**Six-rotor observation aircraft: product brief**

**Who and why**
- Survey and inspection crews of one or two people, working from an ordinary car.
- They need steady live video from the air, and an aircraft that is quick to rig.

**The product**
- A battery-driven six-rotor aircraft with a stabilised camera and a video link.
- 80 a year.

**Flight**
- Take-off mass 8 kg, including a 0.85 kg camera and radio payload.
- Hovers for 24 minutes on one pack, drawing no more than 1,040 W.
- Stays up and lands after losing one rotor.
- Camera looks from straight down to 20° above the horizon, and turns at least 280° each way.

**Size and rigging**
- At most 1,900 mm across the turning propellers and 600 mm high.
- Packed body, with payload fitted and aerials off: at most 750 × 530 × 450 mm. No loose piece longer than 550 mm.
- One person rigs it without tools. Rigging mistakes that would upset the flight must be impossible.
- The payload can be exchanged with one hex key.

**Landing and weather**
- Survives a drifting 2 g touchdown on one side of its landing gear: 200 N, pushing up and inward.
- At least 50 mm of ground clearance.
- Used outdoors in dust, dew and drizzle.

**Must accept**
- The crews' present battery: 22.2 V, 22 Ah, 206 × 91 × 68 mm, 2.65 kg.
- Aerials with standard SMA threads.

**Cost**
- Parts and assembly below €6,000 each.
- Tooling for all special pieces together below €10,000.
- Processes and suppliers are open.

---

**From 8 kg to newtons**

At 8 kg each rotor must hold 13.1 N. The pack alone takes 2.65 kg, and my sum of all pieces comes to about 9.0 kg. I therefore size the drive for 9.0 × 9.81 / 6 = 14.7 N in hover. If one rotor fails, its opposite is stopped too, and the other four carry 22.1 N each. The arms are sized for 35 N at each motor. The landing gear is sized for 200 N on one skid, pushing up and inward.

**Rotors that live on one pack**

The pack holds 22.2 × 22 = 488 Wh, so hover power decides the propeller. I take 20 inch (508 mm) folding ones. For the same thrust 18 inch propellers need 20/18 = 1.11 times the power. That is about 1,055 W at the shafts alone, over the 1,040 W limit.

A cautious figure for propeller torque is 0.03 N m per newton of thrust at 18 inch, so 0.03 × 20 / 18 = 0.033 N m at 20 inch.

- Hover needs 0.49 N m, against 0.65 rated.
- Four-rotor flight needs 0.74 N m, over the rating but below the 1.0 N m peak, so it is for landing only.
- Peak torque gives about 30 N.

The bought outrunner has a 44 × 15 mm stator and 320 rpm/V. Peak thrust comes at about 4,400 rpm, for which it needs 4,400 / 320 = 13.8 V before losses. Two 4 × 11 × 4 mm bearings carry its shaft, and the propeller is driven directly.

The motors stand 1,240 to 1,284 mm apart across the aircraft. Neighbouring propellers clear each other by at least 626 − 508 = 118 mm.

**Arms that come off by hand**

Hinged arms would leave no loose pieces. But a side arm measures 468 mm from its joint to the pod's outer end. Folded back beside a body whose nose box ends at x = 310, it makes the package 778 mm long, and folded forward it is longer still. Removable arms win.

Each arm is a 22 × 20 mm carbon tube in a 7075 ferrule, whose nose enters the root by 40 mm. An M30 × 1.5 sleeve draws it home, and a plug pair inside mates in the same movement. Eight ratchet notches and a spring catch stop the sleeve from turning back more than 45°, or 0.19 mm of thread.

A dowel holds the motor upright. A second dowel has one angle on clockwise places and another on anticlockwise ones, so an arm of the wrong rotation stops before its plug makes contact. All six arms are equally long: if the corner arms were 13 mm shorter, as the layout would allow, a side arm would fit a corner place of the same rotation and upset the flight.

Bending under 35 N:

- Root at its socket: 35 × 0.527 = 18.4 N m on 569 mm³, or 32 MPa.
- Tube where it leaves the ferrule: 35 × 0.345 = 12.1 N m on 331 mm³, or 36 MPa.

**A frame that leaves the middle free**

Two 2 mm carbon plates, 28 mm apart, clamp six milled sockets. Laser-cut 6061 would be cheaper but about 160 g heavier, and the missed take-off mass outweighs the price. Carbon holds neither a fine thread nor a clinched standoff, so the power board and the receivers are bolted through the lower plate to nuts. The aluminium pieces that touch the plates are anodised or painted against corrosion. The ten nuts must be of stainless steel for the same reason; the model still lists zinc-plated ones.

The corner arms run at 25° to the long axis instead of pointing at the centre. Their axes pass 62 mm from it, which leaves the middle for a 122 × 96 mm power board. The battery lies on the upper plate, with the autopilot ahead of it on soft balls.

**A shell for eighty a year**

Injection moulds for a 480 mm body would break the tooling limit, and hand-laid laminate costs labour on every aircraft. I vacuum-form two ABS halves and one large hatch. The small shaped pieces are sintered in PA12, which needs no tools. Fittings are turned or milled.

The shell's rim steps in under the hatch and carries a foam seal. Two rear studs snap into rubber grommets, and two front hooks ride over spring bolts. When a bolt is drawn, an ejector lifts that side past its tip, so one person can free the sides one after the other.

**Payload on the nose**

A folded 5052 box holds the video computer and data radio, with the camera below. A belly position would put the landing legs in the picture; the nose keeps them behind a forward view. The box's foot hangs on two buttons and its top is held by two M4 screws. With those out and the cable unplugged, it lifts 8 mm and comes away.

The camera has three direct-drive motors with slip rings:

| Axis | Need, with cautious masses | Rated |
|---|---|---|
| Tilt | 0.1 kg, 10 mm off axis: 0.010 N m | 0.015 |
| Roll | 0.1 kg, 27 mm off axis: 0.026 N m | 0.04 |
| Pan | 0.2 kg, 20 mm off axis, leaning 15°: 0.010 N m | 0.04 |

Four balls of 0.65 N/mm carry about 0.2 kg, which gives 18 Hz. The rotors turn at about 51 Hz in hover, and would turn at 51 × (8 / 9.0)^0.5 = 48 Hz at 8 kg, so roughly a sixth of their shake should pass. The autopilot's 75 g on four balls of 0.3 N/mm swing at 20 Hz, so about a fifth would pass there. Balls twice as stiff would pass about two fifths under the gimbal and half under the autopilot.

**Legs for a sideways landing**

The four legs are 16 × 14 mm carbon tubes, splayed 20° on two skids. The touchdown load lies 19° off a leg's line, so 64 N bends two legs. At the bracket's mouth that is 32 × 0.108 = 3.5 N m on 166 mm³, or 21 MPa.

**Power and leads**

A keyed anti-spark plug joins pack and power board, and is the main isolator. Six 50 A controllers sit in the motor pods, each limited to 35 A, so the rotors draw at most 210 A. The rotor feeds have no fuses, because a blown fuse would stop a rotor in flight; the pack's cut-out and the current limits guard them. That leaves a hazard open: one shorted controller would trip the cut-out and stop all six rotors. A cut-off for each feed must be worked out. Arm leads run inside the tubes. One outside cable with a push-pull plug joins the payload to the body.

**Assembly and service**

The frame is built on the bench and lowered into the bonded shell. The landing gear is screwed on from below and above, then the arm roots go in from outside. Roots are pinched and not glued, so they and the frame can come out again. Windows in the upper plate let fingers reach the arm plugs. The arms, and the payload box with its camera head, are built as units. Battery, hatch and propellers go on last. The propellers must go on before the pack is plugged in, so that none can start under the fitter's hands. The model's order still plugs it in first and must change.

**Check against the brief**

- **Take-off mass 8 kg:** missed, at about 9.0 kg. This is the main debt of the design. Pack and payload are fixed at 3.5 kg, so the other 5.5 kg, with the payload's excess in it, must shrink to 4.5 kg, sleeve switches included. Lighter arm joints come first, at a higher price: socket, root, ferrule and sleeve weigh 160 g at each arm, or 960 g in all. Even half of that would leave about 0.5 kg to be found by a new mass sum.
- **Payload 0.85 kg:** missed. Bought units of 385 g, box, lid, beam and hook of 360 g and about 170 g of smaller parts make 0.92 kg before leads. Sheet and beam must become lighter.
- **24 minutes at 1,040 W:** missed by estimate, and still to be tested. It would use 416 of 488 Wh and leave 15%. By the cautious torque figure, hover at 9.0 kg takes about 950 W at the shafts. The other 90 W will hardly cover the losses and the electronics. At 8 kg the shafts would need 950 × (8 / 9.0)^1.5 = 796 W. A hover test must then show that the other 244 W are enough.
- **One rotor lost:** to be tested; 22.1 N is needed against about 30 N. Motor and propeller need a thrust stand first. Four rotors can't hold a heading while they keep level, so the autopilot must be set to let the heading drift as it lands.
- **Camera travel:** met, with 90° down, 30° up and 320° each way. The box's lower front edge stands about 36° above the horizon when the lens looks 20° up, so a tall picture loses its top. The front propellers begin about 12° to each side of straight ahead and come down to 10° above the horizon, so they show in a wide or raised picture. Towards the tail the belly camera and the legs stand in view. The loss must be worked out for the lens, whose field isn't in the model.
- **Span and height:** met, 1,284 + 508 = 1,792 mm and 525 mm.
- **Packed body:** met, about 681 × 475 × 384 mm. Each arm is about 467 mm long with its propeller folded along it.
- **Rigging without tools:** met; sleeves, hatch, battery and aerials work by hand.
- **No harmful rigging mistakes:** missed in part. Wrong rotation is blocked, and arms of one rotation can change places freely, but nothing prevents a take-off with a sleeve, a battery strap or the hatch left loose. A switch at each root must keep the rotors from starting until its sleeve is screwed home, but must never stop one in flight. Its place in the root, its seal and its line to the autopilot have to be worked out. Straps and hatch need a like safeguard.
- **Payload exchange:** missed in part: two screws of one size, but they need fresh threadlocker each time. Wedge-locking washers must replace it.
- **2 g touchdown:** to be tested; the leg stress is low with the load midway between the legs, the nylon brackets are unproven. Both must first be worked out for a load on the skid's end.
- **Ground clearance:** met, 56 mm under the belly camera at rest.
- **Present battery:** met in size, with 6 mm free ahead of it; the buyer must still say which plug and cut-out it has.
- **SMA aerials:** met, all four jacks have the 1/4-36 thread.
- **Dust, dew and drizzle:** to be tested. The hatch is sealed, but the payload box breathes through fan grilles, and the shell has open gaps around the arm fairings and latch pins. The gaps need seals, and the box's electronics a coating.
- **Cost and tooling:** not costed. Formed ABS, sintered nylon and bought motors serve it, but the carbon plates and lighter arm joints must be costed too.

Forming also thins the shell's flanks, so the latches and the payload socket are bedded in gap-filling adhesive.

The model below is still without the safeguards for sleeves, straps and hatch, the cut-offs for the rotor feeds and the mass savings asked for here. All hold up its release, the safeguards and cut-offs first of all.

design.py (build123d, millimetres) builds the pieces and their assembly, and ends with product, the parts list, where each made piece names the folder of its shop programs. Its other words: bodies: what moves as one, the first standing still; joins: how the copies of a body hold; joints: a tree, each at 0 in the pose drawn; stops: copies that meet at the end of a range; followers: pushed along until they touch; springs: their two ends; cables: drawn only; order: each copy with the way it comes from, and how far; show: about six seconds of the product at work; bends: pressed aside as the other moves; yearly: how many are made in a year; spec: the ratings, loads, sizes and flows of such a product; drives: what moves each axis; tools: tool points with their payload; balances: it walks, flies, swims or balances. Part 1 of 4:

FILE: design.py
"""Six-rotor observation aircraft: domed shell, detachable arms, folding propellers, nose box with a gimbal camera."""

import math
from bisect import bisect
from functools import cache

from build123d import *


# ---------------------------------------------------------------- layout
ARM_Z = 205
CORNER_MOTOR = (552.8, 326.5)
CORNER_ANGLE = 25
SIDE_MOTOR_Y = 620
ARM_REACH = 437  # motor axis to the end of the fairing, alike for all arms, so that those of one rotation can change places
HUB_ANGLES = (-35, -24, -34, -53, -52, -86)
BLADE_FOLDS = ((-7, -3), (25, 40), (73, 79), (6, 9), (46, 48), (1, 7))
FOLD_STOP = 91.5
CAMERA_DIP = 25

# ---------------------------------------------------------------- shell and hatch
TAIL_TIP, NOSE_TIP, NOSE_X = (-330, 266), (155, 206), 150
STATIONS = (-310, -270, -200, -100, 0, 80, 130)
BACK_LINE = (304, 328, 346, 356, 357, 337, 300)
KEEL_LINE = (229, 207, 178, 156, 153, 155, 169)
HALF_WIDTH = (54, 89, 119, 137, 140, 137, 111)
BACK_FULLNESS, BELLY_FULLNESS, WAIST, FULL_FROM_X = 2.1, 3.9, 0.44, -60
WALL, HATCH_WALL, DRAFT, JOINT, BOND, NOSE_GAP = 1.7, 1.8, 1.5, 0.18, 0.2, 0.3
GASKET, GASKET_GAP, LIP = (6, 3), 2.1, 9  # the foam strip, the room that it has under the hatch, and the width of the lip that backs it
LIP_STEP = HATCH_WALL + GASKET_GAP
TAPE, SADDLE = ((-310, 138), 24, 0.5), ((-322, -229), 30, 280)
SEAM_X, SEAM_Z, SEAM_ANGLE, SEAM_R, SEAM_GAP = -155, 262, 50, 60, 0.6
PLINTH, PLINTH_R, PLINTH_Z, FLOOR = (162, 194), 10, 149, 2
PLINTH_BOSS_D, POST_Z, BELLY_HOLE, PILLAR_Y, PILLAR_D, SHELL_PLAY = 14, 163, 12, 86, 12, 1
CATCH_PITCH, CATCH_PAD, CATCH_DEPTH = 10.6, 2.4, 11
KEEPER_AT, STUD_AT = (22.5, 295), (-167, 301)
STUD_XY, STUD_D, STUD_BARB, GROMMET_D, GROMMET_LIP = (-165, 103), 6, 0.3, 10, 1.5
LEDGE_Z, LEDGE_T, LEDGE_W = 252, 3, 24
BOLT_Y, BOLT_Z, BOLT_TIP_X, BOLT_TRAVEL = 123, 245, 37, 8
BOLT_HEAD, BOLT_SHANK, BOLT_PIN_AT, BOLT_PIN = (7, 20), (5, 51), 46, (3, 20)
LATCH_X, LATCH_H, LATCH_TAIL, LATCH_SPRING_X = (44.5, 81.5), 20, (12, 14), 78
LATCH_SCREWS = ((50, 6.3), (71, -6.3))
KEEPER_X, KEEPER_W, KEEPER_LOW, KEEPER_RAMP = (28, 42.5), 10, 223, 25  # the ramp's angle is taken from the upright
EJECTOR_XY, EJECTOR_Z, EJECTOR_LIFT, EJECTOR_SPARE, EJECTOR_SPRING_L = (51, 112.5), 262, 6, 1, 14
EJECTOR_HEAD, EJECTOR_GUIDE_D, EJECTOR_STEM_D, CLIP, CLIP_GROOVE = (7, 10), 5, 4, (7, 3.2, 0.6), 0.7  # DIN 6799 clip
SPRING = dict(wire=0.6, outer=6.8, active_coils=9, free_length=29)
MAST_TOP, MAST_LEAN = (-335, 375), 15
SPIGOT_D, SPIGOT_END, MAST_SCREW_Z, MAST_SCREW_TURN = 20, 104, -95, 20
PUCK_D, PUCK_H, PUCK_SCREWS = 75, 13, ((14, 0), (-14, 0))
MAST_ROWS, MAST_FOOT, MAST_NOTCH = ((-PUCK_H, 36, 33), (-38, 36, 22), (-64, 36, 15), (-89, 36, 12)), (-104, 21, 8), (10, 13)  # height, half length, half width
HELIX_FOOT, HELIX_LEAN, HELIX_BASE_D, HELIX_BASE_H = (-239.5, 339), 14, 31, 4.5
HELIX_BOSS_D, HELIX_PAD, HELIX_WEB = 14, 7, 2
SMA_D, SMA_PITCH, SMA_THREAD, SMA_BODY, SMA_HEX, SMA_NUT_H, SMA_SOCKET = 6.35, 25.4 / 36, 13, 25, 8, 2, 6  # SMA bulkhead jack, 1/4-36 UNS; each antenna seats on its tip
WHIP_X, WHIP_D, WHIP_L = -60, 8, 60
PORT_X, PORT_WALL, PORT_D, PORT_TURN, PORT_BACKING_D = 56, 5, 12, 15, 30  # push-pull socket, M12 x 1

# ---------------------------------------------------------------- centre frame
PLATE_T, PLATE_GAP = 2, 28
LOWER_Z, UPPER_Z = ARM_Z - PLATE_GAP / 2 - PLATE_T, ARM_Z + PLATE_GAP / 2
DECK_Z = UPPER_Z + PLATE_T
LOWER_TAIL, UPPER_TAIL = (-124, 48), (-168, 57)
SOCKET_W, SOCKET_L, SOCKET_CORNER, SOCKET_BORE_L, SOCKET_SCREW_Y, SOCKET_SCREW_Z = 33, 28, 1, 25, 13, (-5, -23)
SOCKET_PIN_Z, ROOT_PIN_HOLE, SOCKET_SLIT, PINCH_AT, PINCH_HOLE = -12, 3.1, 2.5, (13.8, -14), 3.2
POST_XY, POST_D, POST_L = (44, 66), 10, LOWER_Z - POST_Z
SPACER_XY = ((-108, 52), (100, 54))
NOSE_BLOCK, NOSE_BLOCK_SCREW_Y, NOSE_SCREWS, NOSE_SPACER = (10, 76), 31, (18, 8), (6, 4)
NOSE_BLOCK_X = NOSE_X - NOSE_SPACER[1] - NOSE_BLOCK[0] / 2
BATTERY, BATTERY_X, BATTERY_PAD, STRAP_X, STRAP_W, STRAP_T = (206, 91, 68), -62, (204, 72, 2), (-140, -10), 20, 1.2
BAY_WINDOW, BAY_WINDOWS_X, HAND_WINDOW, HAND_WINDOWS, KEY_WAY_IN = (38, 56), (-140, -88, -40, 10), (32, 28), ((-42, 49), (25, 49)), 8
SHROUD = 1.2  # the wall round a plug's nose
MINUS_SIDE = Rot(0, 0, 180)  # as on the XT60, a power plug's cut corners lie at its minus pole, and its square side at plus
MAINS_X, MAINS_PITCH, MAINS_PIN, MAINS_BODY, MAINS_NOSE, MAINS_GRIP, MAINS_EAR_Y, MAINS_EAR_T = 55, 18, 8, (36, 16, 36), 12, 20, 23, 4  # anti-spark pair
POWER_BOARD, POWER_BOARD_X, POWER_BOARD_HOLES, BOARD_T, STANDOFF_L = (122, 96), 3, (56, 43), 1.6, 6
POWER_BOARD_Z, BOARD_CORNER, PACK_VOLTS, ROTOR_PEAK_AMPS = LOWER_Z + PLATE_T + NOSE_SPACER[1], 3, 22.2, 35
BOARD_TOP = POWER_BOARD_Z + BOARD_T
ARM_PAD_X, ARM_PAD_Y, ARM_LEAD_HOLE, MAINS_LEAD_HOLE = 37, 33, 2.7, 4.8
LEAD_PITCH, LEAD_PIN, LEAD_BODY, LEAD_MOUTH, LEAD_NOSE, LEAD_GRIP = 7.2, 3.5, (15.5, 8.2, 18), 16.35, 7, 7.5  # XT60I pair
LEAD_SIGNAL_AT, LEAD_SIGNAL_SLOT = 3.65, (2, 1)  # the tail of its signal contact
PILOT_PORTS, PAYLOAD_PORT = ((54, 33), (54, -33)), (20, -36)
PILOT, PILOT_CASE, PILOT_X, PILOT_FEET = (45, 85, 16), 56, 98, (16, 35)
DAMPER, DAMPER_NECK, DAMPER_LIP, DAMPER_WALLS = (12, 8), 6, (8.5, 1.5), (0.6, 0.9)  # hollow balls: 20 Hz under the autopilot, 18 Hz under the gimbal; the rotors turn at 51 Hz in hover, and at 48 Hz if the aircraft weighs 8 kg
RTK, RTK_X, RECEIVER, RECEIVER_X, UNIT_SCREW_Y = (40, 50, 12), -86, (30, 44, 12), 100, 16
RTK_HOLE, FRONT_SLOT_X, PLUG_SLOT, FRONT_SLOT = (-86, 56), 131, (20, 11), (36, 8)

# ---------------------------------------------------------------- arms: lengths run outward from the end of the fairing
TUBE_D, TUBE_WALL, GLUE = 22, 1, 0.1
FAIRING_D, FAIRING_L = 25, 90
ROOT_D, ROOT_BORE, ROOT_THREAD_Z, ROOT_END = 22, 18, 34, 48
ROOT_START = -FAIRING_L - SOCKET_BORE_L
LOCK_THREAD, LOCK_PITCH = 30, 1.5
SLEEVE_D, SLEEVE_Z, SLEEVE_L, SLEEVE_THREAD_L, SLEEVE_LIP = 34, 33, 27, 18, 4
FLUTE_D, FLUTE_DEPTH, FLUTE_L, FLUTE_PITCH = 6, 0.4, 21, 12
FLUTE_ANGLES = [group + k * FLUTE_PITCH for group in range(20, 380, 90) for k in (-1, 0, 1)]
NOSE_D, NOSE_L, NOSE_BORE, FLANGE_D, FLANGE_L = 19, 40, 15, 28, 8
RING_W, RING_GROOVES = 1.5, ((17.4, 14), (23.7, 56.4))  # floor and start of the grooves for the seal and for the ring that brakes the sleeve
KEY_R, KEY, KEY_DEPTH = 11.8, (2, 12), 5.5  # enters before the plug's pins touch
KEYWAY, KEYWAY_R = (2.06, 7, 3.4), 0.8  # width before anodising, length, depth: it holds the motor upright to 0.2 degree
CODE_ANGLES = (110, -140)  # a second dowel, at one angle for a clockwise arm and at the other for an anticlockwise one
SNAP_Z, SNAP_BODY, SNAP_D, SNAP_H, SNAP_TRAVEL = 61.2, (5, 7), 4, 1.5, 1.6  # the spring catch, whose nose reaches into a notch of the sleeve
NOTCHES, NOTCH_DEPTH, NOTCH_SPAN, NOTCH_WALL_Y, NOTCH_RAMP, NOTCH_R = 8, 1.2, (10, 16.4), -1.8, 36, 1.3  # ratchet in the sleeve's outer end
FERRULE_D, FERRULE_STEP, FERRULE_END, TUBE_START, TUBE_PIN_Z, TUBE_PIN = 25, 75, 92, 67, 72, (2.5, 6)
COLLAR_D, COLLAR_X, COLLAR_L, COLLAR_LIP, COLLAR_PINS, POD_PIN = 24.5, -63, 39, 2, (3, 8), 24
PLUG_L, PLUG_PIN, PLUG_GAP, PLUG_FLANGES, WIRE_Y, WIRE_Z, SIGNAL_Z = 14, 6, 0.5, (2, 1), 3, 3, -2.5
PLUG_SCREW_Z, PLUG_SCREW_L = (2, 11), (5, 3)  # set screws that clock the root's plug and the arm's
POD_H, POD_ROOF, POD_EDGES, POD_CORNERS, POD_BEVEL = 32, 4, (4.5, 3), (5, 8), (8, 2.2)
POD_PLAN = ((-51, 17), (-25, 23.5), (0, 26), (31, 24.5))
POD_WALL, POD_WEB, POD_PAD, POD_ROOM, POD_ROOM_X, COVER, COVER_T, COVER_SINK = 1.6, 16, 26, (46, 40), 2, (49, 43), 1.5, 1
COVER_SCREWS, ESC, ESC_SCREW_X, ESC_LEAD_Z = (19, 16), (30, 26, 9), 10, -6
PHASE_X, PHASE_Y, PHASE_Z, PHASE_D = (9, 12, 15), 29.3, -8.5, 2.6
PHASE_WINDOW, PHASE_SILL, PHASE_SEAL, DRAIN_X, DRAIN_D = (9.5, 7), PHASE_Z - 1.8, (24.8, 2), 19.5, 2.5
MOTOR_BUSH_D, MOTOR_BUSH_FLANGE = 5, (8, 1)

# ---------------------------------------------------------------- motor and propeller: heights from the pod's top
MOTOR_D, MOTOR_H, MOTOR_PCD, SHAFT_D, PROP_SCREW_X = 50, 33, 25, 4, 6  # four M3 on 25; two M3 at 12 round a 4 pilot
RING_SPAN, BELL_TOP_D = (7, 22.5), 24
MOTOR_BEARING, BEARING_Z, MOTOR_THREAD = (11, 4), (2, 18), 5.5
STATOR_D, STATOR_H, STATOR_BORE, STATOR_TEETH, STATOR_SPOKES = 44, 15, 14, 18, 6
STATOR_Z, YOKE_D, YOKE_T, TOOTH_W, TOOTH_TIP = RING_SPAN[1] - STATOR_H, 25, 1.5, 2.2, (1, 6)
COIL_W, COIL_R, COIL_Z = 4.4, (13.2, 20.8), (6, 25.5)
RING_T, MAGNETS, MAGNET_W, AIR_GAP = 1.3, 24, 4.4, 0.3
HUB_W, HUB_T, HUB_BLOCK, HUB_BLOCK_R, PIVOT_X = 16, 4, (20.6, 20), 2, 18
BLADE_ROOT_D, BLADE_ROOT_T, BLADE_PAD, PROP_HOLE = 15, 5, (27, 9), 3.2
WASHER_D, WASHER_T, WAVE_GAP, BUSH_D, BUSH_BORE, PIVOT_HOLE = 14, 0.5, 0.7, 5, 3.1, 5.1
WAVE_D, WAVE_BORE, WAVE_T, WAVE_FREE_H, SQUEEZE = 13, 5.3, 0.2, 1.4, 0.2  # 22 N/mm, so 15 N in its gap and 0.03 N m of friction on the blade
HUB_H = HUB_T + BLADE_ROOT_T + 2 * WASHER_T + WAVE_GAP
CAP_T, CAP_POCKET, CAP_POCKET_DEPTH, CAP_CHAMFER = 4, 8, 2.5, 0.8
BLADE_ROWS = (  # station, leading edge, trailing edge, pitch angle, thickness
    (6, 7, -7, 0, 4.6), (12, 7.2, -7.2, 1, 4.6), (20, 7.8, -10, 9, 4.4), (28, 8.5, -16, 15, 4), (35, 9, -23.5, 18, 3.7), (41, 9.5, -28, 18.5, 3.5),
    (48, 9.5, -27.5, 18, 3.4), (68, 9.5, -25.5, 16.5, 3.1), (102, 9, -22, 14, 2.8), (143, 7.5, -17.5, 11.5, 2.3), (183, 6, -13.5, 9.5, 1.8),
    (212, 4.5, -11, 8.5, 1.5), (227.5, 3, -9.5, 8, 1.2), (236, 1.5, -4, 7.5, 0.9))

# ---------------------------------------------------------------- landing gear and belly unit
SKID_Y, SKID_L, GEAR_TUBE_D, SKID_CAP = 137, 320, 16, (22, 27, 4)
LEG_X, LEG_SPLAY, LEG_SPAN, LEG_BOLTS, BOLT_SEAT = 44, 20, (9, 140), (31, 131), 9
TEE_D, TEE_L, TEE_H, BRACKET_FROM, BRACKET_T, GEAR_SEAT = 21, 33, 38, 108, 4, GEAR_TUBE_D + 0.3
GUSSET, GUSSET_X, GEAR_INSERT = (3, 20), 7.5, (5, 8)
BELLY_W, BELLY_Z, BELLY_SCREW, BELLY_UNIT_H = 72, 81, 30, 15

# ---------------------------------------------------------------- nose box, antennas and gimbal
MOUNT, MOUNT_Z, HOOK_H, HOOK_T = (12, 84, 50), 182, 15, 11.5
HOOK_SCREW_Y, HOOK_BACK_Y, HOOK_GRIP, MOUNT_GRIP = 18, (-34, 0, 34), 8, 7
BEAM, BUTTON_Y, BUTTON_Z, BUTTON_NECK, BUTTON_HEAD, BOX_DROP = (10, 10), 31.5, 197.5, (6, 1.5), (9, 0.8), 8
BOX_X = NOSE_X + MOUNT[0]
BOX_PLAN = ((BOX_X, -83), (254, -83), (310, -66), (310, 66), (254, 83), (BOX_X, 83))
BOX_Y, BOX_FLOOR_Z, BOX_T, BOX_ROOM_H, LID_T = BOX_PLAN[-1][1], 180, 1.2, 65, 1.5
BOX_Z, LID_Z = BOX_FLOOR_Z - BOX_T, BOX_FLOOR_Z + BOX_ROOM_H
BOX_BEND_R, BOX_RELIEF, BOX_GAP = 1.2, 0.8, 0.3
LID_POSTS, LID_SPARES = ((170, 69), (255, 75), (302, 62)), ((210, 64), (277, 64))
VENT_AT, VENT_D, VENT_T, VENT_HOLE, VENT_PITCH, FAN, FAN_SCREW = (209, 201), 34, 0.8, 2, 3.6, (30, 10), 12
EYE_AT, EYE_D, GLAND_AT, GLAND_D, COAX_AT, COAX_HOLE = (238, 235), 15, (175, 219), 9, (188, 229), 6
RADIO, RADIO_AT, RADIO_SCREWS = (84, 55, 16), (247, -8.5), (33, 19.5)
COMPUTER, COMPUTER_X, COMPUTER_SCREWS = (36, 68, 18), 284, (13, 29)
COMPUTER_PORTS = dict(supply=(0, 24), left=(0, 10), right=(0, -10), video=(-12, -24), radio=(12, -24))
RADIO_PORT, UNIT_SOCKET = (15, 0), (8, 5, 3)
PAYLOAD_BOARD, PAYLOAD_BOARD_AT, PAYLOAD_BOARD_HOLES = (72, 38), (211, 48), (32, 15)
PAYLOAD_PORTS = dict(supply=(-20, 13), fan_left=(-8, 13), radio=(6, 13), computer=(20, 13), fan_right=(-20, -13), gimbal=(21, -13))
BAR_X, BAR_W, BAR_FOOT_Y, ROD_Y, ROD_L, HOLDER_D, HOLDER_Z, HOLDER_WEB = 185, 18, 24, 122, 260, 22, (7.5, 27.5), (11, 15.5)
PAN_X, TILT_X, GIMBAL_Z = 228, 246, 137
GIMBAL_PLATE, GIMBAL_FEET, GIMBAL_HOLE = (60, 52, 2), (24, 20), 39
BIG_MOTOR, SMALL_MOTOR = (35, 14, 16, 4), (22, 12, 11, 3)  # diameter, height, screw circle, screws
GRIP = 3
PAN_FACE_Z = BOX_FLOOR_Z + DAMPER[1] - BIG_MOTOR[1]
HANGER_X, HANGER_T, HANGER_D, PAN_ARM_T = 186, 6, 40, 4
ROLL_FACE_X = HANGER_X + HANGER_T + BIG_MOTOR[1]
ROLL_BAR_T, CHEEK_Y, CHEEK_T, CHEEK_H, CHEEK_SCREW_Z, PIVOT_CAP = 9, -27, 4, 26, 7.5, (19, 5, 1.2)
ROLL_BAR_BORE, CHEEK_BORE, GIMBAL_WIRE, WIRE_CHANNEL = 7, 5, 0.6, 4.4
BALL_R, BALL_FRONT, BALL_SIDE, BALL_SCREWS, CAMERA, LENS_D = 26, 15, 21, ((-12, 15), (-12, -15)), (12, 19, 19), 14

# ---------------------------------------------------------------- standard sizes
PITCH = {2: 0.4, 2.5: 0.45, 3: 0.5, 4: 0.7}
CLEAR = {2: 2.4, 2.2: 2.6, 2.5: 2.9, 2.9: 3.3, 3: 3.4, 4: 4.5}
PILOT_HOLE = {2.2: 1.7, 2.9: 2.3}
HEADS = {("ISO7380", 2.5): (4.7, 1.4, 1.5), ("ISO7380", 3): (5.7, 1.65, 2), ("ISO7380", 4): (7.6, 2.2, 2.5), ("ISO4762", 3): (5.5, 3, 2.5), ("ISO4762", 4): (7, 4, 3),
         ("ISO7045", 2): (4, 1.6, 0), ("TAPPING", 2.2): (4.2, 1.8, 0), ("TAPPING", 2.9): (5.5, 2.4, 0)}
WASHERS = {4: (9, 4.3, 0.8)}  # ISO 7089
STANDOFF_D = 4.2
LEAD_IN = 0.4
BEND = 3.2  # a cable's bend radius, in diameters

UP, DOWN, CUT = (Align.CENTER, Align.CENTER, Align.MIN), (Align.CENTER, Align.CENTER, Align.MAX), Mode.SUBTRACT
X, Y, Z = Vector(1, 0, 0), Vector(0, 1, 0), Vector(0, 0, 1)
SIDES = (1, -1)


# ================================================================ features
def sin(degrees):
    return math.sin(math.radians(degrees))


def cos(degrees):
    return math.cos(math.radians(degrees))


def seat(origin, out=Z):
    """A place on a face, with z pointing out of the material."""
    return Plane(origin=origin, z_dir=out).location


def seats(points, z, out=Z):
    return [seat((x, y, z), out) for x, y in points]


def sunk(places, depth):
    return [place * Pos(0, 0, -depth) for place in places]


def corners(x, y, centre=(0, 0)):
    return [(centre[0] + i * x, centre[1] + j * y) for i in SIDES for j in SIDES]


def both_sides(points):
    return [(x, side * y) for x, y in points for side in SIDES]


def circle_of(d, count, start=45):
    return [(d / 2 * cos(start + k * 360 / count), d / 2 * sin(start + k * 360 / count)) for k in range(count)]


def pegs(d, length, places, mode=Mode.ADD):
    with Locations(*places):
        Cylinder(d / 2, length, align=UP, mode=mode)


def holes(d, depth, places):
    with Locations(*places):
        Cylinder(d / 2, depth, align=DOWN, mode=CUT)


def drill_depth(d, depth):
    return depth + 3 * PITCH[d]


def tapped(d, depth, places):
    """Blind threads, with the tap drill's run-on and point."""
    core, floor = d - PITCH[d], drill_depth(d, depth)
    holes(d, depth, places)
    holes(core, floor, places)
    with Locations(*sunk(places, floor)):
        Cone(0, core / 2, 0.3 * core, align=DOWN, mode=CUT)


def slab(size, place=Location(), r=0, mode=Mode.ADD):
    """A block standing on its place, with rounded upright corners."""
    with BuildSketch(place) as plan:
        RectangleRounded(size[0], size[1], r) if r else Rectangle(size[0], size[1])
    extrude(plan.sketch, size[2], mode=mode)


def prism(points, plane, length, r=0, mode=Mode.ADD):
    with BuildSketch(plane) as outline:
        Polygon(*points, align=None)
        if r:
            fillet(outline.vertices(), r)
    extrude(outline.sketch, length, dir=plane.z_dir, mode=mode)


def turned(profile, mode=Mode.ADD):
    """A profile of (radius, z) revolved about Z."""
    with BuildSketch(Plane.XZ) as half:
        Polygon(*profile, align=None)
    revolve(half.sketch, Axis.Z, mode=mode)


def flared(rows, place=Location(), mode=Mode.ADD):
    """A loft through ellipses of (height, half length, half width)."""
    outlines = []
    for z, a, b in rows:
        with BuildSketch(place * Pos(0, 0, z)) as outline:
            Ellipse(a, b)
        outlines.append(outline.sketch)
    loft(outlines, mode=mode)


def hexagon(across, height, place=Location(), mode=Mode.ADD):
    with BuildSketch(place) as plan:
        RegularPolygon(across / 2, 6, major_radius=False)
    extrude(plan.sketch, height, mode=mode)


def keyed(size, place=Location(), mode=Mode.ADD):
    """A block standing on its place, with two corners cut off so that it mates one way only."""
    x, y, cut = size[0] / 2, size[1] / 2, size[1] / 3
    prism([(-x, -y), (x - cut, -y), (x, cut - y), (x, y - cut), (x - cut, y), (-x, y)], Plane(place), size[2], mode=mode)


def other_hand(part):
    with BuildPart() as p:
        add(mirror(part, Plane.XZ, mode=Mode.PRIVATE))
    return p.part


# ================================================================ the skin
@cache
def guide(heights, ends, way, wall):
    """The back, keel or plan line from tail to nose, moved inward by wall."""
    points = [(TAIL_TIP[0], ends[0]), *zip(STATIONS, heights), (NOSE_TIP[0], ends[1])]
    line = Edge.make_spline([Vector(*p) for p in points], tangents=[Vector(0, way), Vector(0, -way)], scale=False)
    spots = [(line.position_at(k / 400), line.tangent_at(k / 400)) for k in range(401)]
    return [(p.X + way * wall * t.Y, p.Y - way * wall * t.X) for p, t in spots]


def row(x, wall=0):
    """Half width, keel, waist and back heights and the belly's fullness at x."""
    def read(line):
        k = min(max(bisect(line, (x,)), 1), len(line) - 1)
        (x0, a), (x1, b) = line[k - 1], line[k]
        return a + (b - a) * (x - x0) / (x1 - x0)

    tips = (TAIL_TIP[1], NOSE_TIP[1])
    keel, back = read(guide(KEEL_LINE, tips, -1, wall)), read(guide(BACK_LINE, tips, 1, wall))
    k = min((x - TAIL_TIP[0]) / (FULL_FROM_X - TAIL_TIP[0]), 1)
    k = k * k * (3 - 2 * k)
    waist = keel + (back - keel) * (0.5 + (WAIST - 0.5) * k)
    return read(guide(HALF_WIDTH, (0, 0), 1, wall)), keel, waist, back, BACK_FULLNESS + (BELLY_FULLNESS - BACK_FULLNESS) * k


def section(x, wall):
    half, keel, waist, back, belly = row(x, wall)
    points = []
    for angle in range(-90, 270, 10):
        high, n, lean = (back - waist, BACK_FULLNESS, 0) if sin(angle) > 0 else (waist - keel, belly, sin(DRAFT))
        r = (abs(cos(angle)) ** n + abs(sin(angle)) ** n) ** (-1 / n)
        y = half * r * cos(angle)
        points.append(Vector(x, y, waist + (high - abs(y) * lean) * r * sin(angle)))
    return Wire([Edge.make_spline(points, periodic=True, parameters=list(range(len(points) + 1)))])


@cache
def skin(wall=0):
    """The body's outer form, or the form that lies wall inside it."""
    tail, nose = TAIL_TIP[0] + wall, NOSE_TIP[0] - wall
    first, last = 3, math.degrees(math.acos(1 - 2 * (NOSE_X - wall - tail) / (nose - tail)))
    return Solid.make_loft([section(tail + (nose - tail) * (1 - cos(first + (last - first) * k / 27)) / 2, wall) for k in range(28)])


def flank(x, z, wall=0):
    """How far the skin stands from the middle plane."""
    half, keel, waist, back, belly = row(x, wall)
    share, n = ((z - waist) / (back - waist), BACK_FULLNESS) if z > waist else ((waist - z) / (waist - keel - half * sin(DRAFT)), belly)
    return half * max(1 - share**n, 0) ** (1 / n)


def above_seam(offset):
    """All that lies on the hatch's side of the seam, moved toward the hatch by offset."""
    x, z, far = SEAM_X + offset * math.tan(math.radians(SEAM_ANGLE / 2)), SEAM_Z + offset, 400
    with BuildPart() as p:
        with BuildSketch(Plane.XZ) as side:
            Polygon((x, z), (far, z), (far, z + far * sin(SEAM_ANGLE)), (x - far * cos(SEAM_ANGLE), z + far * sin(SEAM_ANGLE)), align=None)
            fillet(side.vertices().sort_by_distance((x, z, 0))[0], SEAM_R - offset)
        extrude(amount=far, both=True)
    return p.part


def on_skin(at, slope, side):
    """A place on the flank, square to the skin, its x axis sloping down by slope."""
    x, z = at
    out = Vector(flank(x - 1, z) - flank(x + 1, z), 2 * side, flank(x, z - 1) - flank(x, z + 1)).normalized()
    along = Vector(cos(slope), 0, -sin(slope))
    along += Y * (-along.dot(out) / out.Y)
    return Plane(origin=(x, side * flank(x, z), z), x_dir=along, z_dir=out).location


def catch_screws(places, depth):
    return [place * Pos(k * CATCH_PITCH / 2, 0, -depth) for place in places for k in SIDES]


# ================================================================ places
ARM_ROWS = [(*CORNER_MOTOR, CORNER_ANGLE, ARM_REACH), (0, SIDE_MOTOR_Y, 90, ARM_REACH), (-CORNER_MOTOR[0], CORNER_MOTOR[1], 180 - CORNER_ANGLE, ARM_REACH)]
ARM_ROWS += [(-x, -y, heading + 180, reach) for x, y, heading, reach in ARM_ROWS]
ARMS = range(len(ARM_ROWS))
ALONG = Rot(0, 90, 0)  # z along the arm, -x up
PODS = [Pos(x, y, ARM_Z) * Rot(0, 0, heading) for x, y, heading, _ in ARM_ROWS]
ROOTS = [pod * Pos(-r[3], 0, 0) * ALONG for pod, r in zip(PODS, ARM_ROWS)]
SOCKETS = [root * Pos(0, 0, -FAIRING_L) for root in ROOTS]
COLLARS = [pod * Pos(COLLAR_X, 0, 0) * ALONG for pod in PODS]
MOTORS = [pod * Pos(0, 0, POD_H / 2) for pod in PODS]
ROTORS = [Pos(motor.position) * Rot(0, 0, angle) for motor, angle in zip(MOTORS, HUB_ANGLES)]
HUBS = [rotor * Pos(0, 0, MOTOR_H) for rotor in ROTORS]
PIVOTS = [[hub * Rot(0, 0, half) * Pos(PIVOT_X, 0, 0) for half in (0, 180)] for hub in HUBS]
BLADES = [[pivot * Pos(0, 0, HUB_T + WASHER_T + BLADE_ROOT_T / 2) * Rot(0, 0, fold) for pivot, fold in zip(*pair)] for pair in zip(PIVOTS, BLADE_FOLDS)]
COVER_Z = -POD_H / 2 + COVER_SINK
COVERS = [pod * Pos(POD_ROOM_X, 0, COVER_Z) for pod in PODS]
GEARS = [Rot(0, 0, 0), Rot(0, 0, 180)]
SKID = Pos(0, SKID_Y, SKID_CAP[0] / 2) * Rot(LEG_SPLAY, 0, 0)
LEGS = [SKID * Pos(side * LEG_X, 0, 0) for side in SIDES]
MAST = Pos(MAST_TOP[0], 0, MAST_TOP[1]) * Rot(0, -MAST_LEAN, 0)
MAST_SEAT = Rot(0, 0, MAST_SCREW_TURN) * seat((SPIGOT_D / 2 + GRIP, 0, MAST_SCREW_Z), X)
HELIX = Pos(HELIX_FOOT[0], 0, HELIX_FOOT[1]) * Rot(0, -HELIX_LEAN, 0)
PORT = on_skin((PORT_X, ARM_Z), 0, -1)
PORT_Y = PORT.position.Y
ELBOW = PORT * Pos(0, 0, 20) * Rot(0, 0, PORT_TURN) * Rot(0, 90, 0)
KEEPERS = [on_skin(KEEPER_AT, 0, side) for side in SIDES]
STUDS = [on_skin(STUD_AT, SEAM_ANGLE, side) for side in SIDES]
LATCHES = [Pos(0, side * BOLT_Y, BOLT_Z) * Rot(90 - 90 * side, 0, 0) for side in SIDES]
LATCH_SEATS = [on_skin((x, BOLT_Z + dz), 0, side) for side in SIDES for x, dz in LATCH_SCREWS]
EJECTORS = seats(both_sides([EJECTOR_XY]), EJECTOR_Z)
WHIP = seat((WHIP_X, 0, PLINTH_Z + FLOOR), -Z)
BAR = Pos(BAR_X, 0, LID_Z + LID_T)
VENTS = [Pos(VENT_AT[0], side * BOX_Y, VENT_AT[1]) * Rot(-90 * side, 0, 45 + 45 * side) for side in SIDES]
GLAND = seat((GLAND_AT[0], BOX_T - BOX_Y, GLAND_AT[1]), -Y)
PAN_MOTOR = Pos(PAN_X, 0, BOX_FLOOR_Z + DAMPER[1]) * Rot(180, 0, 0)
ROLL_MOTOR = Pos(HANGER_X + HANGER_T, 0, GIMBAL_Z) * Rot(0, 90, 0)
ROLL_BAR = Pos(ROLL_FACE_X, 0, GIMBAL_Z) * Rot(0, 90, 0)
CHEEK = Pos(TILT_X, CHEEK_Y, GIMBAL_Z) * Rot(90, 0, 0)
BALL = Pos(TILT_X, 0, GIMBAL_Z) * Rot(0, CAMERA_DIP, 0)
TILT_MOTOR = Pos(0, CHEEK_Y, 0) * Rot(-90, 0, 0)
CHEEK_BACK = ROLL_FACE_X - TILT_X


def socket_seats(x):
    return [seat((x, side * SOCKET_SCREW_Y, z), X * math.copysign(1, x)) for side in SIDES for z in SOCKET_SCREW_Z]


def on_top(d, stations):
    return [seat((-d / 2, 0, z), -X) for z in stations]


def gimbal_screws(motor):
    return circle_of(motor[2], motor[3], 45 if motor[3] == 4 else 0)


def lead_socket(k):
    """The mouth of the socket that feeds arm k, at the power board's edge; the arm's leads leave along z."""
    x, y = ARM_ROWS[k][:2]
    half = math.copysign(1, y)
    return Pos(ARM_PAD_X * (x > 0) - ARM_PAD_X * (x < 0), half * (ARM_PAD_Y + LEAD_MOUTH), BOARD_TOP + LEAD_BODY[1] / 2) * Rot(0, 0, 90 - 90 * half) * Rot(-90, 0, 0)


def plan_of(places):
    return [(place.position.X, place.position.Y) for place in places]


def at_mouth(d, z, way, outside):
    """The two profile points of a lead-in at diameter d; way is +1 at the upper end."""
    r = d / 2
    pair = [(r, z - way * LEAD_IN), (r - LEAD_IN if outside else r + LEAD_IN, z)]
    return pair if (way > 0) == outside else pair[::-1]


SOCKET_HOLES = plan_of(place * s for place in SOCKETS for s in socket_seats(1))
PINCH_SEAT = seat((-PLATE_GAP / 2, *PINCH_AT), -X)
PILLARS = corners(POST_XY[0], PILLAR_Y)
NOSE_BLOCK_HOLES = both_sides([(NOSE_BLOCK_X, NOSE_BLOCK_SCREW_Y)])
POWER_HOLES = corners(*POWER_BOARD_HOLES, (POWER_BOARD_X, 0))
PILOT_HOLES = corners(*PILOT_FEET, (PILOT_X, 0))
UNIT_HOLES = both_sides([(RTK_X, UNIT_SCREW_Y), (RECEIVER_X, UNIT_SCREW_Y)])
MAINS_HOLES = both_sides([(MAINS_X, MAINS_EAR_Y)])
MAINS = Pos(MAINS_X, 0, BOARD_TOP + MAINS_BODY[2]) * Rot(0, 0, 90)
LEAD_SOCKETS = [lead_socket(k) for k in ARMS]
LEAD_TAILS = [seat((side * LEAD_PITCH / 2, LEAD_BODY[1] / 2, -LEAD_MOUTH), Y) for side in SIDES]
LEAD_SIGNALS = plan_of(sunk(LEAD_SOCKETS, LEAD_MOUTH - LEAD_SIGNAL_AT))
PLUG_SLOTS, FRONT_SLOTS = seats([*PILOT_PORTS, RTK_HOLE], 0), [Pos(FRONT_SLOT_X, 0, 0) * Rot(0, 0, 90)]
GIMBAL_HOLES = corners(*GIMBAL_FEET, (PAN_X, 0))
COMPUTER_HOLES = corners(*COMPUTER_SCREWS, (COMPUTER_X, 0))
PAYLOAD_HOLES = corners(*PAYLOAD_BOARD_HOLES, PAYLOAD_BOARD_AT)
RADIO_HOLES = corners(*RADIO_SCREWS, RADIO_AT)
FAN_HOLES = [(FAN_SCREW, FAN_SCREW), (-FAN_SCREW, -FAN_SCREW)]
HOOK_Z = MOUNT_Z + MOUNT[2]


# ================================================================ shell, hatch and what sits on them
def left_half(wall=0, start=JOINT / 2):
    """The body, or the room wall inside it, from y = start outward; the nose is flattened with draft."""
    with BuildPart() as p:
        add(skin(wall))
        split(bisect_by=Plane(origin=(NOSE_X - NOSE_GAP - wall, 0, 0), z_dir=(cos(DRAFT), sin(DRAFT), 0)), keep=Keep.BOTTOM)
        split(bisect_by=Plane.XZ.offset(-start), keep=Keep.BOTTOM)
    return p.part


def lining(wall=WALL + BOND):
    """Trims the piece in hand to the inside of the skin."""
    add(skin(wall), mode=Mode.INTERSECT)


def jack_seat(place, floor):
    """Room for a jack below its shoulder; the hexagon keeps it from turning."""
    hexagon(SMA_HEX + 0.3, floor, place * Pos(0, 0, -floor), CUT)


BELLY_HOLES = [(0, 0), (WHIP_X, 0)]
SHELL_HOLES = [(FAIRING_D + SHELL_PLAY, FAIRING_L, ROOTS[:3]), (SPIGOT_D + 1, 40, sunk([MAST], 55)), (HELIX_BOSS_D + SHELL_PLAY, HELIX_PAD, [HELIX]), (BELLY_HOLE, 10, seats(BELLY_HOLES, PLINTH_Z, -Z)),
               *[(d + SHELL_PLAY, 20, seats([(side * POST_XY[0], y) for side in SIDES], PLINTH_Z, -Z)) for d, y in ((PLINTH_BOSS_D, POST_XY[1]), (PILLAR_D, PILLAR_Y))],
               (NOSE_SPACER[0] + SHELL_PLAY, 5, [seat((NOSE_X, NOSE_SCREWS[0], ARM_Z + side * NOSE_SCREWS[1]), X) for side in SIDES]),
               (CLEAR[2.2], 3 * WALL, sunk(LATCH_SEATS[:2], -WALL))]
CATCH_HOLES = [(CLEAR[3], 3 * WALL, catch_screws(KEEPERS + STUDS, -WALL))]
PORT_HOLE = PORT_D + 0.3
LATCH_SLOT_X, LATCH_SLOT = BOLT_TIP_X + BOLT_PIN_AT + BOLT_TRAVEL / 2, BOLT_PIN[0] + 0.5


@cache
def make_left_shell():
    with BuildPart(mode=Mode.PRIVATE) as room:
        add(left_half(WALL, -JOINT) - above_seam(-WALL))
        add(left_half(LIP_STEP + WALL, -JOINT))
        fillet(room.edges(Select.NEW).filter_by(lambda edge: edge.center().Y > WALL), WALL)
    with BuildPart() as p:
        add(left_half() - above_seam(0))
        # the rim steps in and runs on under the hatch, as a lip for the seal
        add(left_half(LIP_STEP) - above_seam(LIP))
        add(room.part, mode=CUT)
        for d, depth, places in SHELL_HOLES:
            holes(d, depth, places)
        with BuildSketch(Plane.XZ):
            with Locations((LATCH_SLOT_X, BOLT_Z)):
                SlotCenterToCenter(BOLT_TRAVEL, LATCH_SLOT)
        extrude(amount=-150, mode=CUT)
    return p.part


def make_right_shell():
    with BuildPart() as p:
        add(other_hand(make_left_shell()))
        holes(PORT_HOLE, 3 * WALL, sunk([PORT], -WALL))
    return p.part


def make_socket_backing():  # spreads the pull of the payload plug over the thin flank
    with BuildPart() as p:
        pegs(PORT_BACKING_D, PORT_WALL, sunk([PORT], PORT_WALL))
        lining()
        holes(PORT_HOLE, PORT_WALL, [PORT])
    return p.part


def make_hatch():
    with BuildPart() as p:
        add(skin() & above_seam(SEAM_GAP))
        add(skin(HATCH_WALL), mode=CUT)
        for d, depth, places in CATCH_HOLES:
            holes(d, depth, places)
    return p.part


def make_gasket():  # stuck on the shell's lip, and drawn free: the hatch squeezes its film face in by 30%
    width, thick = GASKET
    with BuildPart() as p:
        add(skin(LIP_STEP - thick) & (above_seam(LIP - 1 - width) - above_seam(LIP - 1)))
        add(skin(LIP_STEP), mode=CUT)
    return p.part


def make_keel_tape():
    (start, end), width, thick = TAPE
    with BuildPart() as p:
        slab((end - start, width, SEAM_Z - PLINTH_Z - 20), Pos((start + end) / 2, 0, PLINTH_Z))
        lining(WALL + GLUE)
        add(skin(WALL + GLUE + thick), mode=CUT)
        pegs(BELLY_HOLE, 20, seats(BELLY_HOLES, PLINTH_Z), CUT)
    return p.part


def make_saddle():  # joins the halves under the mast and the antenna
    (start, end), width, low = SADDLE
    with BuildPart() as p:
        slab((end - start, width, 70), Pos((start + end) / 2, 0, low))
        add(skin(WALL + GRIP), mode=CUT)
        pegs(SPIGOT_D + 5, 40, sunk([MAST], SPIGOT_END + 2))
        pegs(7, GRIP + 1, sunk([MAST * MAST_SEAT], GRIP + 1))
        pegs(HELIX_BOSS_D + 4, HELIX_PAD, sunk([HELIX], HELIX_PAD))
        lining()
        pegs(HELIX_BOSS_D, HELIX_PAD, sunk([HELIX], HELIX_PAD))
        holes(SPIGOT_D + 0.3, SPIGOT_END + 3, [MAST])
        holes(CLEAR[2.9], GRIP + 1, [MAST * MAST_SEAT])
        holes(SMA_D + 0.35, HELIX_PAD, [HELIX])
        jack_seat(HELIX * Pos(0, 0, -HELIX_WEB), 2.5)
        holes(10, HELIX_PAD, sunk([HELIX], HELIX_WEB + 2.5))
    return p.part


def make_plinth():
    posts, floor = corners(*POST_XY), PLINTH_Z + FLOOR
    with BuildPart() as p:
        slab((*PLINTH, 25), Pos(0, 0, PLINTH_Z), PLINTH_R)
        fillet(p.faces().sort_by(Axis.Z)[0].edges(), 2)
        slab((PLINTH[0] - 2 * FLOOR, PLINTH[1] - 2 * FLOOR, 25), Pos(0, 0, floor), PLINTH_R - FLOOR, CUT)
        add(skin(-GLUE), mode=CUT)
        # bosses under the gear posts, pillars through which the legs are screwed to the lower plate, the whip's seat and lightening
        pegs(PILLAR_D, LOWER_Z - floor, seats(PILLARS, floor))
        holes(CLEAR[4], LOWER_Z - PLINTH_Z, seats(PILLARS, LOWER_Z))
        pegs(HELIX_BOSS_D, FLOOR, sunk([WHIP], FLOOR))
        jack_seat(WHIP, FLOOR)
        pegs(SMA_D + 0.35, FLOOR, [WHIP], CUT)
        pegs(PLINTH_BOSS_D, POST_Z - floor, seats(posts, floor))
        holes(CLEAR[4], POST_Z - PLINTH_Z, seats(posts, POST_Z))
        holes(CLEAR[2.9], FLOOR, seats(corners(BELLY_SCREW, BELLY_SCREW), floor))
        slab((48, 48, FLOOR), Pos(0, 0, PLINTH_Z), 8, CUT)
        slab((30, 100, FLOOR), Pos(57, 0, PLINTH_Z), 8, CUT)
        for side in SIDES:
            slab((30, 38, FLOOR), Pos(-57, side * 31, PLINTH_Z), 8, CUT)
            slab((56, 30, FLOOR), Pos(0, side * 59, PLINTH_Z), 8, CUT)
    return p.part


def make_left_ledge():
    with BuildPart() as p:
        slab((LEDGE_W, 40, LEDGE_T + 20), Pos(STUD_XY[0], STUD_XY[1] + 25, LEDGE_Z - 20))
        add(skin(WALL + GRIP), mode=CUT)
        slab((LEDGE_W - 2, 60, LEDGE_T), Pos(STUD_XY[0], STUD_XY[1] + 19, LEDGE_Z), 8)
        lining()
        holes(GROMMET_D, LEDGE_T, seats([STUD_XY], LEDGE_Z + LEDGE_T))
    return p.part


def make_right_ledge():
    return other_hand(make_left_ledge())


def catch_block(place):
    """A block that lies against the hatch, with holes for two inserts."""
    slab((20, 10, CATCH_DEPTH), place * Pos(0, 0, -CATCH_DEPTH), 2)
    lining(HATCH_WALL + BOND)
    holes(4, CATCH_DEPTH - 2, catch_screws([place], 0))


@cache
def make_left_keeper():  # a hook, open at both sides, that rides the bolt back on its ramp
    (back, front), inner, outer = KEEPER_X, BOLT_Y - KEEPER_W / 2, BOLT_Y + KEEPER_W / 2
    hook, notch = BOLT_Z - BOLT_HEAD[0] / 2 - 0.05, BOLT_TIP_X - 2
    crest, top = hook - GRIP, KEEPER_AT[1] - 2
    with BuildPart() as p:
        prism([(inner, top), (inner, KEEPER_LOW), (outer, KEEPER_LOW), (outer, top - 12), (inner + 4, top)], Plane.YZ.offset(back), front - back)
        prism([(front, crest), (front, KEEPER_LOW), (front - (crest - KEEPER_LOW) * sin(KEEPER_RAMP) / cos(KEEPER_RAMP), KEEPER_LOW)], Plane.XZ.offset(-inner), -KEEPER_W, mode=CUT)
        slab((front - notch, KEEPER_W, BOLT_HEAD[0] + 2), Pos((front + notch) / 2, BOLT_Y, hook), mode=CUT)
        # lug for the ejector
        x, y = EJECTOR_XY
        prism([(back, inner + 4), (back, inner), (x - 5, y - 5), (x + 5, y - 5), (x + 5, inner + 4)], Plane.XY.offset(EJECTOR_Z), 4)
        catch_block(KEEPERS[0])
    return p.part


def make_right_keeper():
    return other_hand(make_left_keeper())


@cache
def make_left_stud():
    r, top, under = STUD_D / 2, LEDGE_Z + LEDGE_T + 2, LEDGE_Z - 2
    with BuildPart(mode=Mode.PRIVATE) as stud:
        turned([(0, under - 6), (r - 1, under - 6), (r + STUD_BARB, under - 2.5), (r, under), (r, top), (4.5, top), (4.5, STUD_AT[1] - 6.5), (0, STUD_AT[1] - 6.5)])
    with BuildPart() as p:
        add(Pos(*STUD_XY) * stud.part)
        catch_block(STUDS[0])
    return p.part


def make_right_stud():
    return other_hand(make_left_stud())


EJECTOR_FLOOR = EJECTOR_HEAD[1] + EJECTOR_SPRING_L
EJECTOR_UNDER = EJECTOR_Z - BOLT_Z + LATCH_H / 2

@cache
def make_left_latch():
    (start, end), (tail_h, tail_l) = LATCH_X, LATCH_TAIL
    with BuildPart() as p:
        slab((LATCH_H, 30, end - start), Pos(start, BOLT_Y + 9, BOLT_Z) * ALONG, 1.5)
        slab((tail_h, 30, tail_l), Pos(end, BOLT_Y + 9, BOLT_Z) * ALONG, 1.5)
        lining()
        pegs(EJECTOR_HEAD[0] + 5, EJECTOR_UNDER - EJECTOR_SPARE - 0.5, sunk(EJECTORS[:1], EJECTOR_UNDER))
        holes(EJECTOR_HEAD[0] + 0.4, EJECTOR_FLOOR, EJECTORS[:1])
        holes(EJECTOR_STEM_D + 0.4, EJECTOR_UNDER, EJECTORS[:1])
        holes(BOLT_HEAD[0] + 0.4, LATCH_SPRING_X - start, [seat((start, BOLT_Y, BOLT_Z), -X)])
        holes(BOLT_SHANK[0] + 0.4, end + tail_l - start, [seat((start, BOLT_Y, BOLT_Z), -X)])
        # the slot's ends stop the pin; it is open at the back, for the anvil on which the pin is pressed in
        with BuildSketch(Plane.XZ):
            with Locations((LATCH_SLOT_X, BOLT_Z)):
                SlotOverall(BOLT_TRAVEL + BOLT_PIN[0], LATCH_SLOT)
        extrude(amount=-150, mode=CUT)
        holes(PILOT_HOLE[2.2], 10.5, LATCH_SEATS[:2])
    return p.part


def make_right_latch():
    return other_hand(make_left_latch())


BOLT_PROFILE = [(0, 0), (BOLT_HEAD[0] / 2 - 1.5, 0), (BOLT_HEAD[0] / 2, 1.5), (BOLT_HEAD[0] / 2, BOLT_HEAD[1]), (BOLT_SHANK[0] / 2, BOLT_HEAD[1]), *at_mouth(BOLT_SHANK[0], BOLT_SHANK[1], 1, True), (0, BOLT_SHANK[1])]
SPRING_L = LATCH_SPRING_X - BOLT_TIP_X - BOLT_HEAD[1]


def make_latch_bolt():
    with BuildPart() as p:
        turned(BOLT_PROFILE)
        holes(BOLT_PIN[0] - 0.02, 10, [seat((0, 5, BOLT_PIN_AT), Y)])
    return p.part


def make_latch_spring():
    return make_tube(SPRING["outer"], SPRING["wire"], SPRING_L)


CLIP_Z = -EJECTOR_UNDER - EJECTOR_LIFT
EJECTOR_PROFILE = [(0, CLIP_Z - 2.5), *at_mouth(EJECTOR_STEM_D, CLIP_Z - 2.5, -1, True), (EJECTOR_STEM_D / 2, EJECTOR_SPARE - EJECTOR_FLOOR), (EJECTOR_GUIDE_D / 2, EJECTOR_SPARE - EJECTOR_FLOOR),
                   (EJECTOR_GUIDE_D / 2, -EJECTOR_HEAD[1]), (EJECTOR_HEAD[0] / 2, -EJECTOR_HEAD[1]), *at_mouth(EJECTOR_HEAD[0], 0, 1, True), (0, 0)]


def make_ejector():  # lifts the hatch past the bolt's tip as soon as that is drawn, with 8 N falling to 5
    with BuildPart() as p:
        turned(EJECTOR_PROFILE)
        turned([(CLIP[1] / 2, CLIP_Z), (CLIP[1] / 2, CLIP_Z - CLIP_GROOVE), (CLIP[0], CLIP_Z - CLIP_GROOVE), (CLIP[0], CLIP_Z)], CUT)
    return p.part


def make_ejector_spring():
    return make_tube(SPRING["outer"], SPRING["wire"], EJECTOR_SPRING_L)


def make_mast():
    (top, long, wide), (notch, deep) = MAST_ROWS[0], MAST_NOTCH
    with BuildPart() as p:
        flared(MAST_ROWS)
        flared([MAST_ROWS[-1], MAST_FOOT])
        flared([(top - GRIP, long - WALL, wide - 2 * WALL), *[(z + 1, a - WALL, b - WALL) for z, a, b in MAST_ROWS[1:]]], mode=CUT)
        add(MAST.inverse() * skin(-GLUE), mode=CUT)
        turned([(0, -SPIGOT_END), *at_mouth(SPIGOT_D, -SPIGOT_END, -1, True), (SPIGOT_D / 2, top), (0, top)])
        holes(SPIGOT_D - 4, SPIGOT_END, [Location()])
        # boss for the screw that holds the mast
        pegs(7, 6.5, sunk([MAST_SEAT], GRIP + 7.5))
        holes(PILOT_HOLE[2.9], GRIP + 8, [MAST_SEAT])
        prism([(notch - long, top), (notch / 2 - long, top - deep), (-long - 1, top - deep), (-long - 1, top)], Plane.XZ.offset(-wide), 2 * wide, mode=CUT)
        holes(CLEAR[2.5], GRIP, seats(PUCK_SCREWS, top))
        # way in for the puck's screws
        holes(5.5, MAST_ROWS[-1][0] + 2 - MAST_FOOT[0], seats(PUCK_SCREWS, MAST_ROWS[-1][0] + 2))
    return p.part


HELIX_BASE_PROFILE = [(SMA_D / 2, 0), (HELIX_BASE_D / 2, 0), (HELIX_BASE_D / 2, HELIX_BASE_H - 1), (HELIX_BASE_D / 2 - 1, HELIX_BASE_H), (SMA_D / 2, HELIX_BASE_H)]


def make_antenna_base():
    with BuildPart() as p:
        turned(HELIX_BASE_PROFILE)
    return p.part


# ================================================================ centre frame
def plate_outline(tail):
    edge = SOCKET_W / 2 + 1
    inner, outer, back = plan_of(SOCKETS[0] * Pos(0, y, z) for y, z in ((-edge, 0), (edge, 0), (edge, -SOCKET_L)))
    quarter = [inner, outer, back, (edge + 6, SOCKETS[1].position.Y)]
    half = [(NOSE_X - NOSE_SPACER[1] - 1, NOSE_BLOCK[1] / 2), *quarter, *[(-x, y) for x, y in quarter[::-1]], tail]
    return half + [(x, -y) for x, y in half[::-1]]


def make_lower_plate():
    with BuildPart() as p:
        with BuildSketch() as plan:
            Polygon(*plate_outline(LOWER_TAIL), align=None)
            fillet(plan.vertices(), 2)
            with Locations((POWER_BOARD_X - 24, 0), (POWER_BOARD_X + 24, 0)):
                RectangleRounded(40, 92, 8, mode=CUT)
            with Locations(*both_sides([(-84, 48), (81, 46)])):
                RectangleRounded(22, 36, 8, mode=CUT)
            with Locations((RTK_X, 0), (RECEIVER_X, 0)):
                RectangleRounded(24, 22, 8, mode=CUT)
            with Locations(*FRONT_SLOTS):
                SlotOverall(*FRONT_SLOT, mode=CUT)
            for d, points in ((CLEAR[3], SOCKET_HOLES + NOSE_BLOCK_HOLES + both_sides(SPACER_XY) + POWER_HOLES + MAINS_HOLES), (CLEAR[4], corners(*POST_XY) + PILLARS), (CLEAR[2], UNIT_HOLES)):
                with Locations(*points):
                    Circle(d / 2, mode=CUT)
        extrude(amount=PLATE_T)
    return p.part


def make_upper_plate():
    pins = plan_of(place * s for place in SOCKETS for s in (Pos(0, 0, SOCKET_PIN_Z), PINCH_SEAT))
    with BuildPart() as p:
        with BuildSketch() as plan:
            Polygon(*plate_outline(UPPER_TAIL), align=None)
            fillet(plan.vertices(), 2)
            with Locations(*[(x, 0) for x in BAY_WINDOWS_X]):
                RectangleRounded(*BAY_WINDOW, 8, mode=CUT)
            # fingers reach the arms' and the payload's plugs through these
            with Locations(*both_sides(HAND_WINDOWS)):
                RectangleRounded(*HAND_WINDOW, 8, mode=CUT)
            with Locations((PILOT_X, 0)):
                RectangleRounded(36, 50, 8, mode=CUT)
            with Locations((MAINS_X, 0)):
                RectangleRounded(MAINS_BODY[1] + 1, MAINS_BODY[0] + 1, 2, mode=CUT)
            with Locations(*PLUG_SLOTS):
                SlotOverall(*PLUG_SLOT, mode=CUT)
            with Locations(*both_sides([(x, BATTERY[1] / 2 + 1.5) for x in STRAP_X])):
                RectangleRounded(STRAP_W + 2, 3, 0.9, mode=CUT)
            with Locations(*FRONT_SLOTS):
                SlotOverall(*FRONT_SLOT, mode=CUT)
            for d, points in ((CLEAR[3], SOCKET_HOLES + pins + NOSE_BLOCK_HOLES + both_sides(SPACER_XY)), (DAMPER_NECK, PILOT_HOLES), (KEY_WAY_IN, PILLARS)):
                with Locations(*points):
                    Circle(d / 2, mode=CUT)
        extrude(amount=PLATE_T)
    return p.part


SOCKET_THREAD, PINCH_THREAD, BLOCK_THREAD, POST_THREAD = 7, 9, 8, 9
PINCH_JAW = sunk([PINCH_SEAT], (PLATE_GAP + SOCKET_SLIT) / 2)


def make_arm_socket():  # slit at one side: a screw draws it shut on the root, which can be drawn out again
    with BuildPart() as p:
        slab((PLATE_GAP, SOCKET_W, SOCKET_L), Pos(0, 0, -SOCKET_L), SOCKET_CORNER)
        turned([(0, 0), (ROOT_D / 2 + LEAD_IN, 0), (ROOT_D / 2, -LEAD_IN), (ROOT_D / 2, -SOCKET_BORE_L), (ROOT_BORE / 2, -SOCKET_BORE_L), (ROOT_BORE / 2, -SOCKET_L), (0, -SOCKET_L)], CUT)
        tapped(3, SOCKET_THREAD, socket_seats(PLATE_GAP / 2) + socket_seats(-PLATE_GAP / 2))
        holes(3, 6, on_top(PLATE_GAP, [SOCKET_PIN_Z]))
        slab((SOCKET_SLIT, SOCKET_W / 2, SOCKET_L), Pos(0, SOCKET_W / 4, -SOCKET_L), mode=CUT)
        holes(PINCH_HOLE, PLATE_GAP / 2, [PINCH_SEAT])
        tapped(3, PINCH_THREAD, PINCH_JAW)
    return p.part


POST_PROFILE = [(0, 0), *at_mouth(POST_D, 0, -1, True), *at_mouth(POST_D, POST_L, 1, True), (0, POST_L)]


def make_gear_post():
    with BuildPart() as p:
        turned(POST_PROFILE)
        tapped(4, POST_THREAD, [seat((0, 0, 0), -Z), seat((0, 0, POST_L))])
    return p.part


NOSE_BLOCK_SEATS = [seat((side * PLATE_GAP / 2, y, -NOSE_BLOCK[0] / 2), X * side) for side in SIDES for y in (NOSE_BLOCK_SCREW_Y, -NOSE_BLOCK_SCREW_Y)]
NOSE_HOLES = corners(NOSE_SCREWS[1], NOSE_SCREWS[0])
NOSE_WINDOW = (18, 24, 5)


def make_nose_block():
    with BuildPart() as p:
        slab((PLATE_GAP, NOSE_BLOCK[1], NOSE_BLOCK[0]), Pos(0, 0, -NOSE_BLOCK[0]), 1)
        slab((*NOSE_WINDOW[:2], NOSE_BLOCK[0]), Pos(0, 0, -NOSE_BLOCK[0]), NOSE_WINDOW[2], CUT)
        holes(3, NOSE_BLOCK[0], seats(NOSE_HOLES, 0))
        tapped(3, BLOCK_THREAD, NOSE_BLOCK_SEATS)
    return p.part


def make_battery_pad():
    with BuildPart() as p:
        slab(BATTERY_PAD, r=6)
        for x in BAY_WINDOWS_X:
            slab((*BAY_WINDOW, BATTERY_PAD[2]), Pos(x - BATTERY_X, 0, 0), 8, CUT)
    return p.part


def bare_board(size, hole_places):
    with BuildPart() as p:
        slab((*size, BOARD_T), r=BOARD_CORNER)
        holes(3.2, BOARD_T, seats(corners(*hole_places), BOARD_T))
    return p.part


def make_power_board():
    with BuildPart() as p:
        add(bare_board(POWER_BOARD, POWER_BOARD_HOLES))
        for d, points in ((MAINS_LEAD_HOLE, both_sides([(MAINS_X, MAINS_PITCH / 2)])), (ARM_LEAD_HOLE, plan_of(place * tail for place in LEAD_SOCKETS for tail in LEAD_TAILS)), (3.2, MAINS_HOLES)):
            holes(d, BOARD_T, seats([(x - POWER_BOARD_X, y) for x, y in points], BOARD_T))
        with BuildSketch():
            with Locations(*[(x - POWER_BOARD_X, y) for x, y in LEAD_SIGNALS]):
                SlotOverall(*LEAD_SIGNAL_SLOT)
        extrude(amount=BOARD_T, mode=CUT)
    return p.part


def make_payload_board():
    return bare_board(PAYLOAD_BOARD, PAYLOAD_BOARD_HOLES)


# ================================================================ arms
def make_tube(d, wall, length, cross_holes=()):
    with BuildPart() as p:
        Cylinder(d / 2, length, align=UP)
        Cylinder(d / 2 - wall, length, align=UP, mode=CUT)
        for hole, depth, places in cross_holes:
            holes(hole, depth, places)
    return p.part


def make_fairing():
    with BuildPart() as p:
        turned([(ROOT_D / 2 + 0.15, -FAIRING_L), *at_mouth(FAIRING_D, -FAIRING_L, -1, True), (FAIRING_D / 2, 0), (ROOT_D / 2 + 0.15, 0)])
    return p.part


NOSE_Z = ROOT_END - NOSE_L
PLUG_FACE = NOSE_Z - PLUG_FLANGES[1]
PLUG_STEP = PLUG_FACE - PLUG_GAP - PLUG_FLANGES[0]
ROOT_SHANK = ROOT_D - 0.05
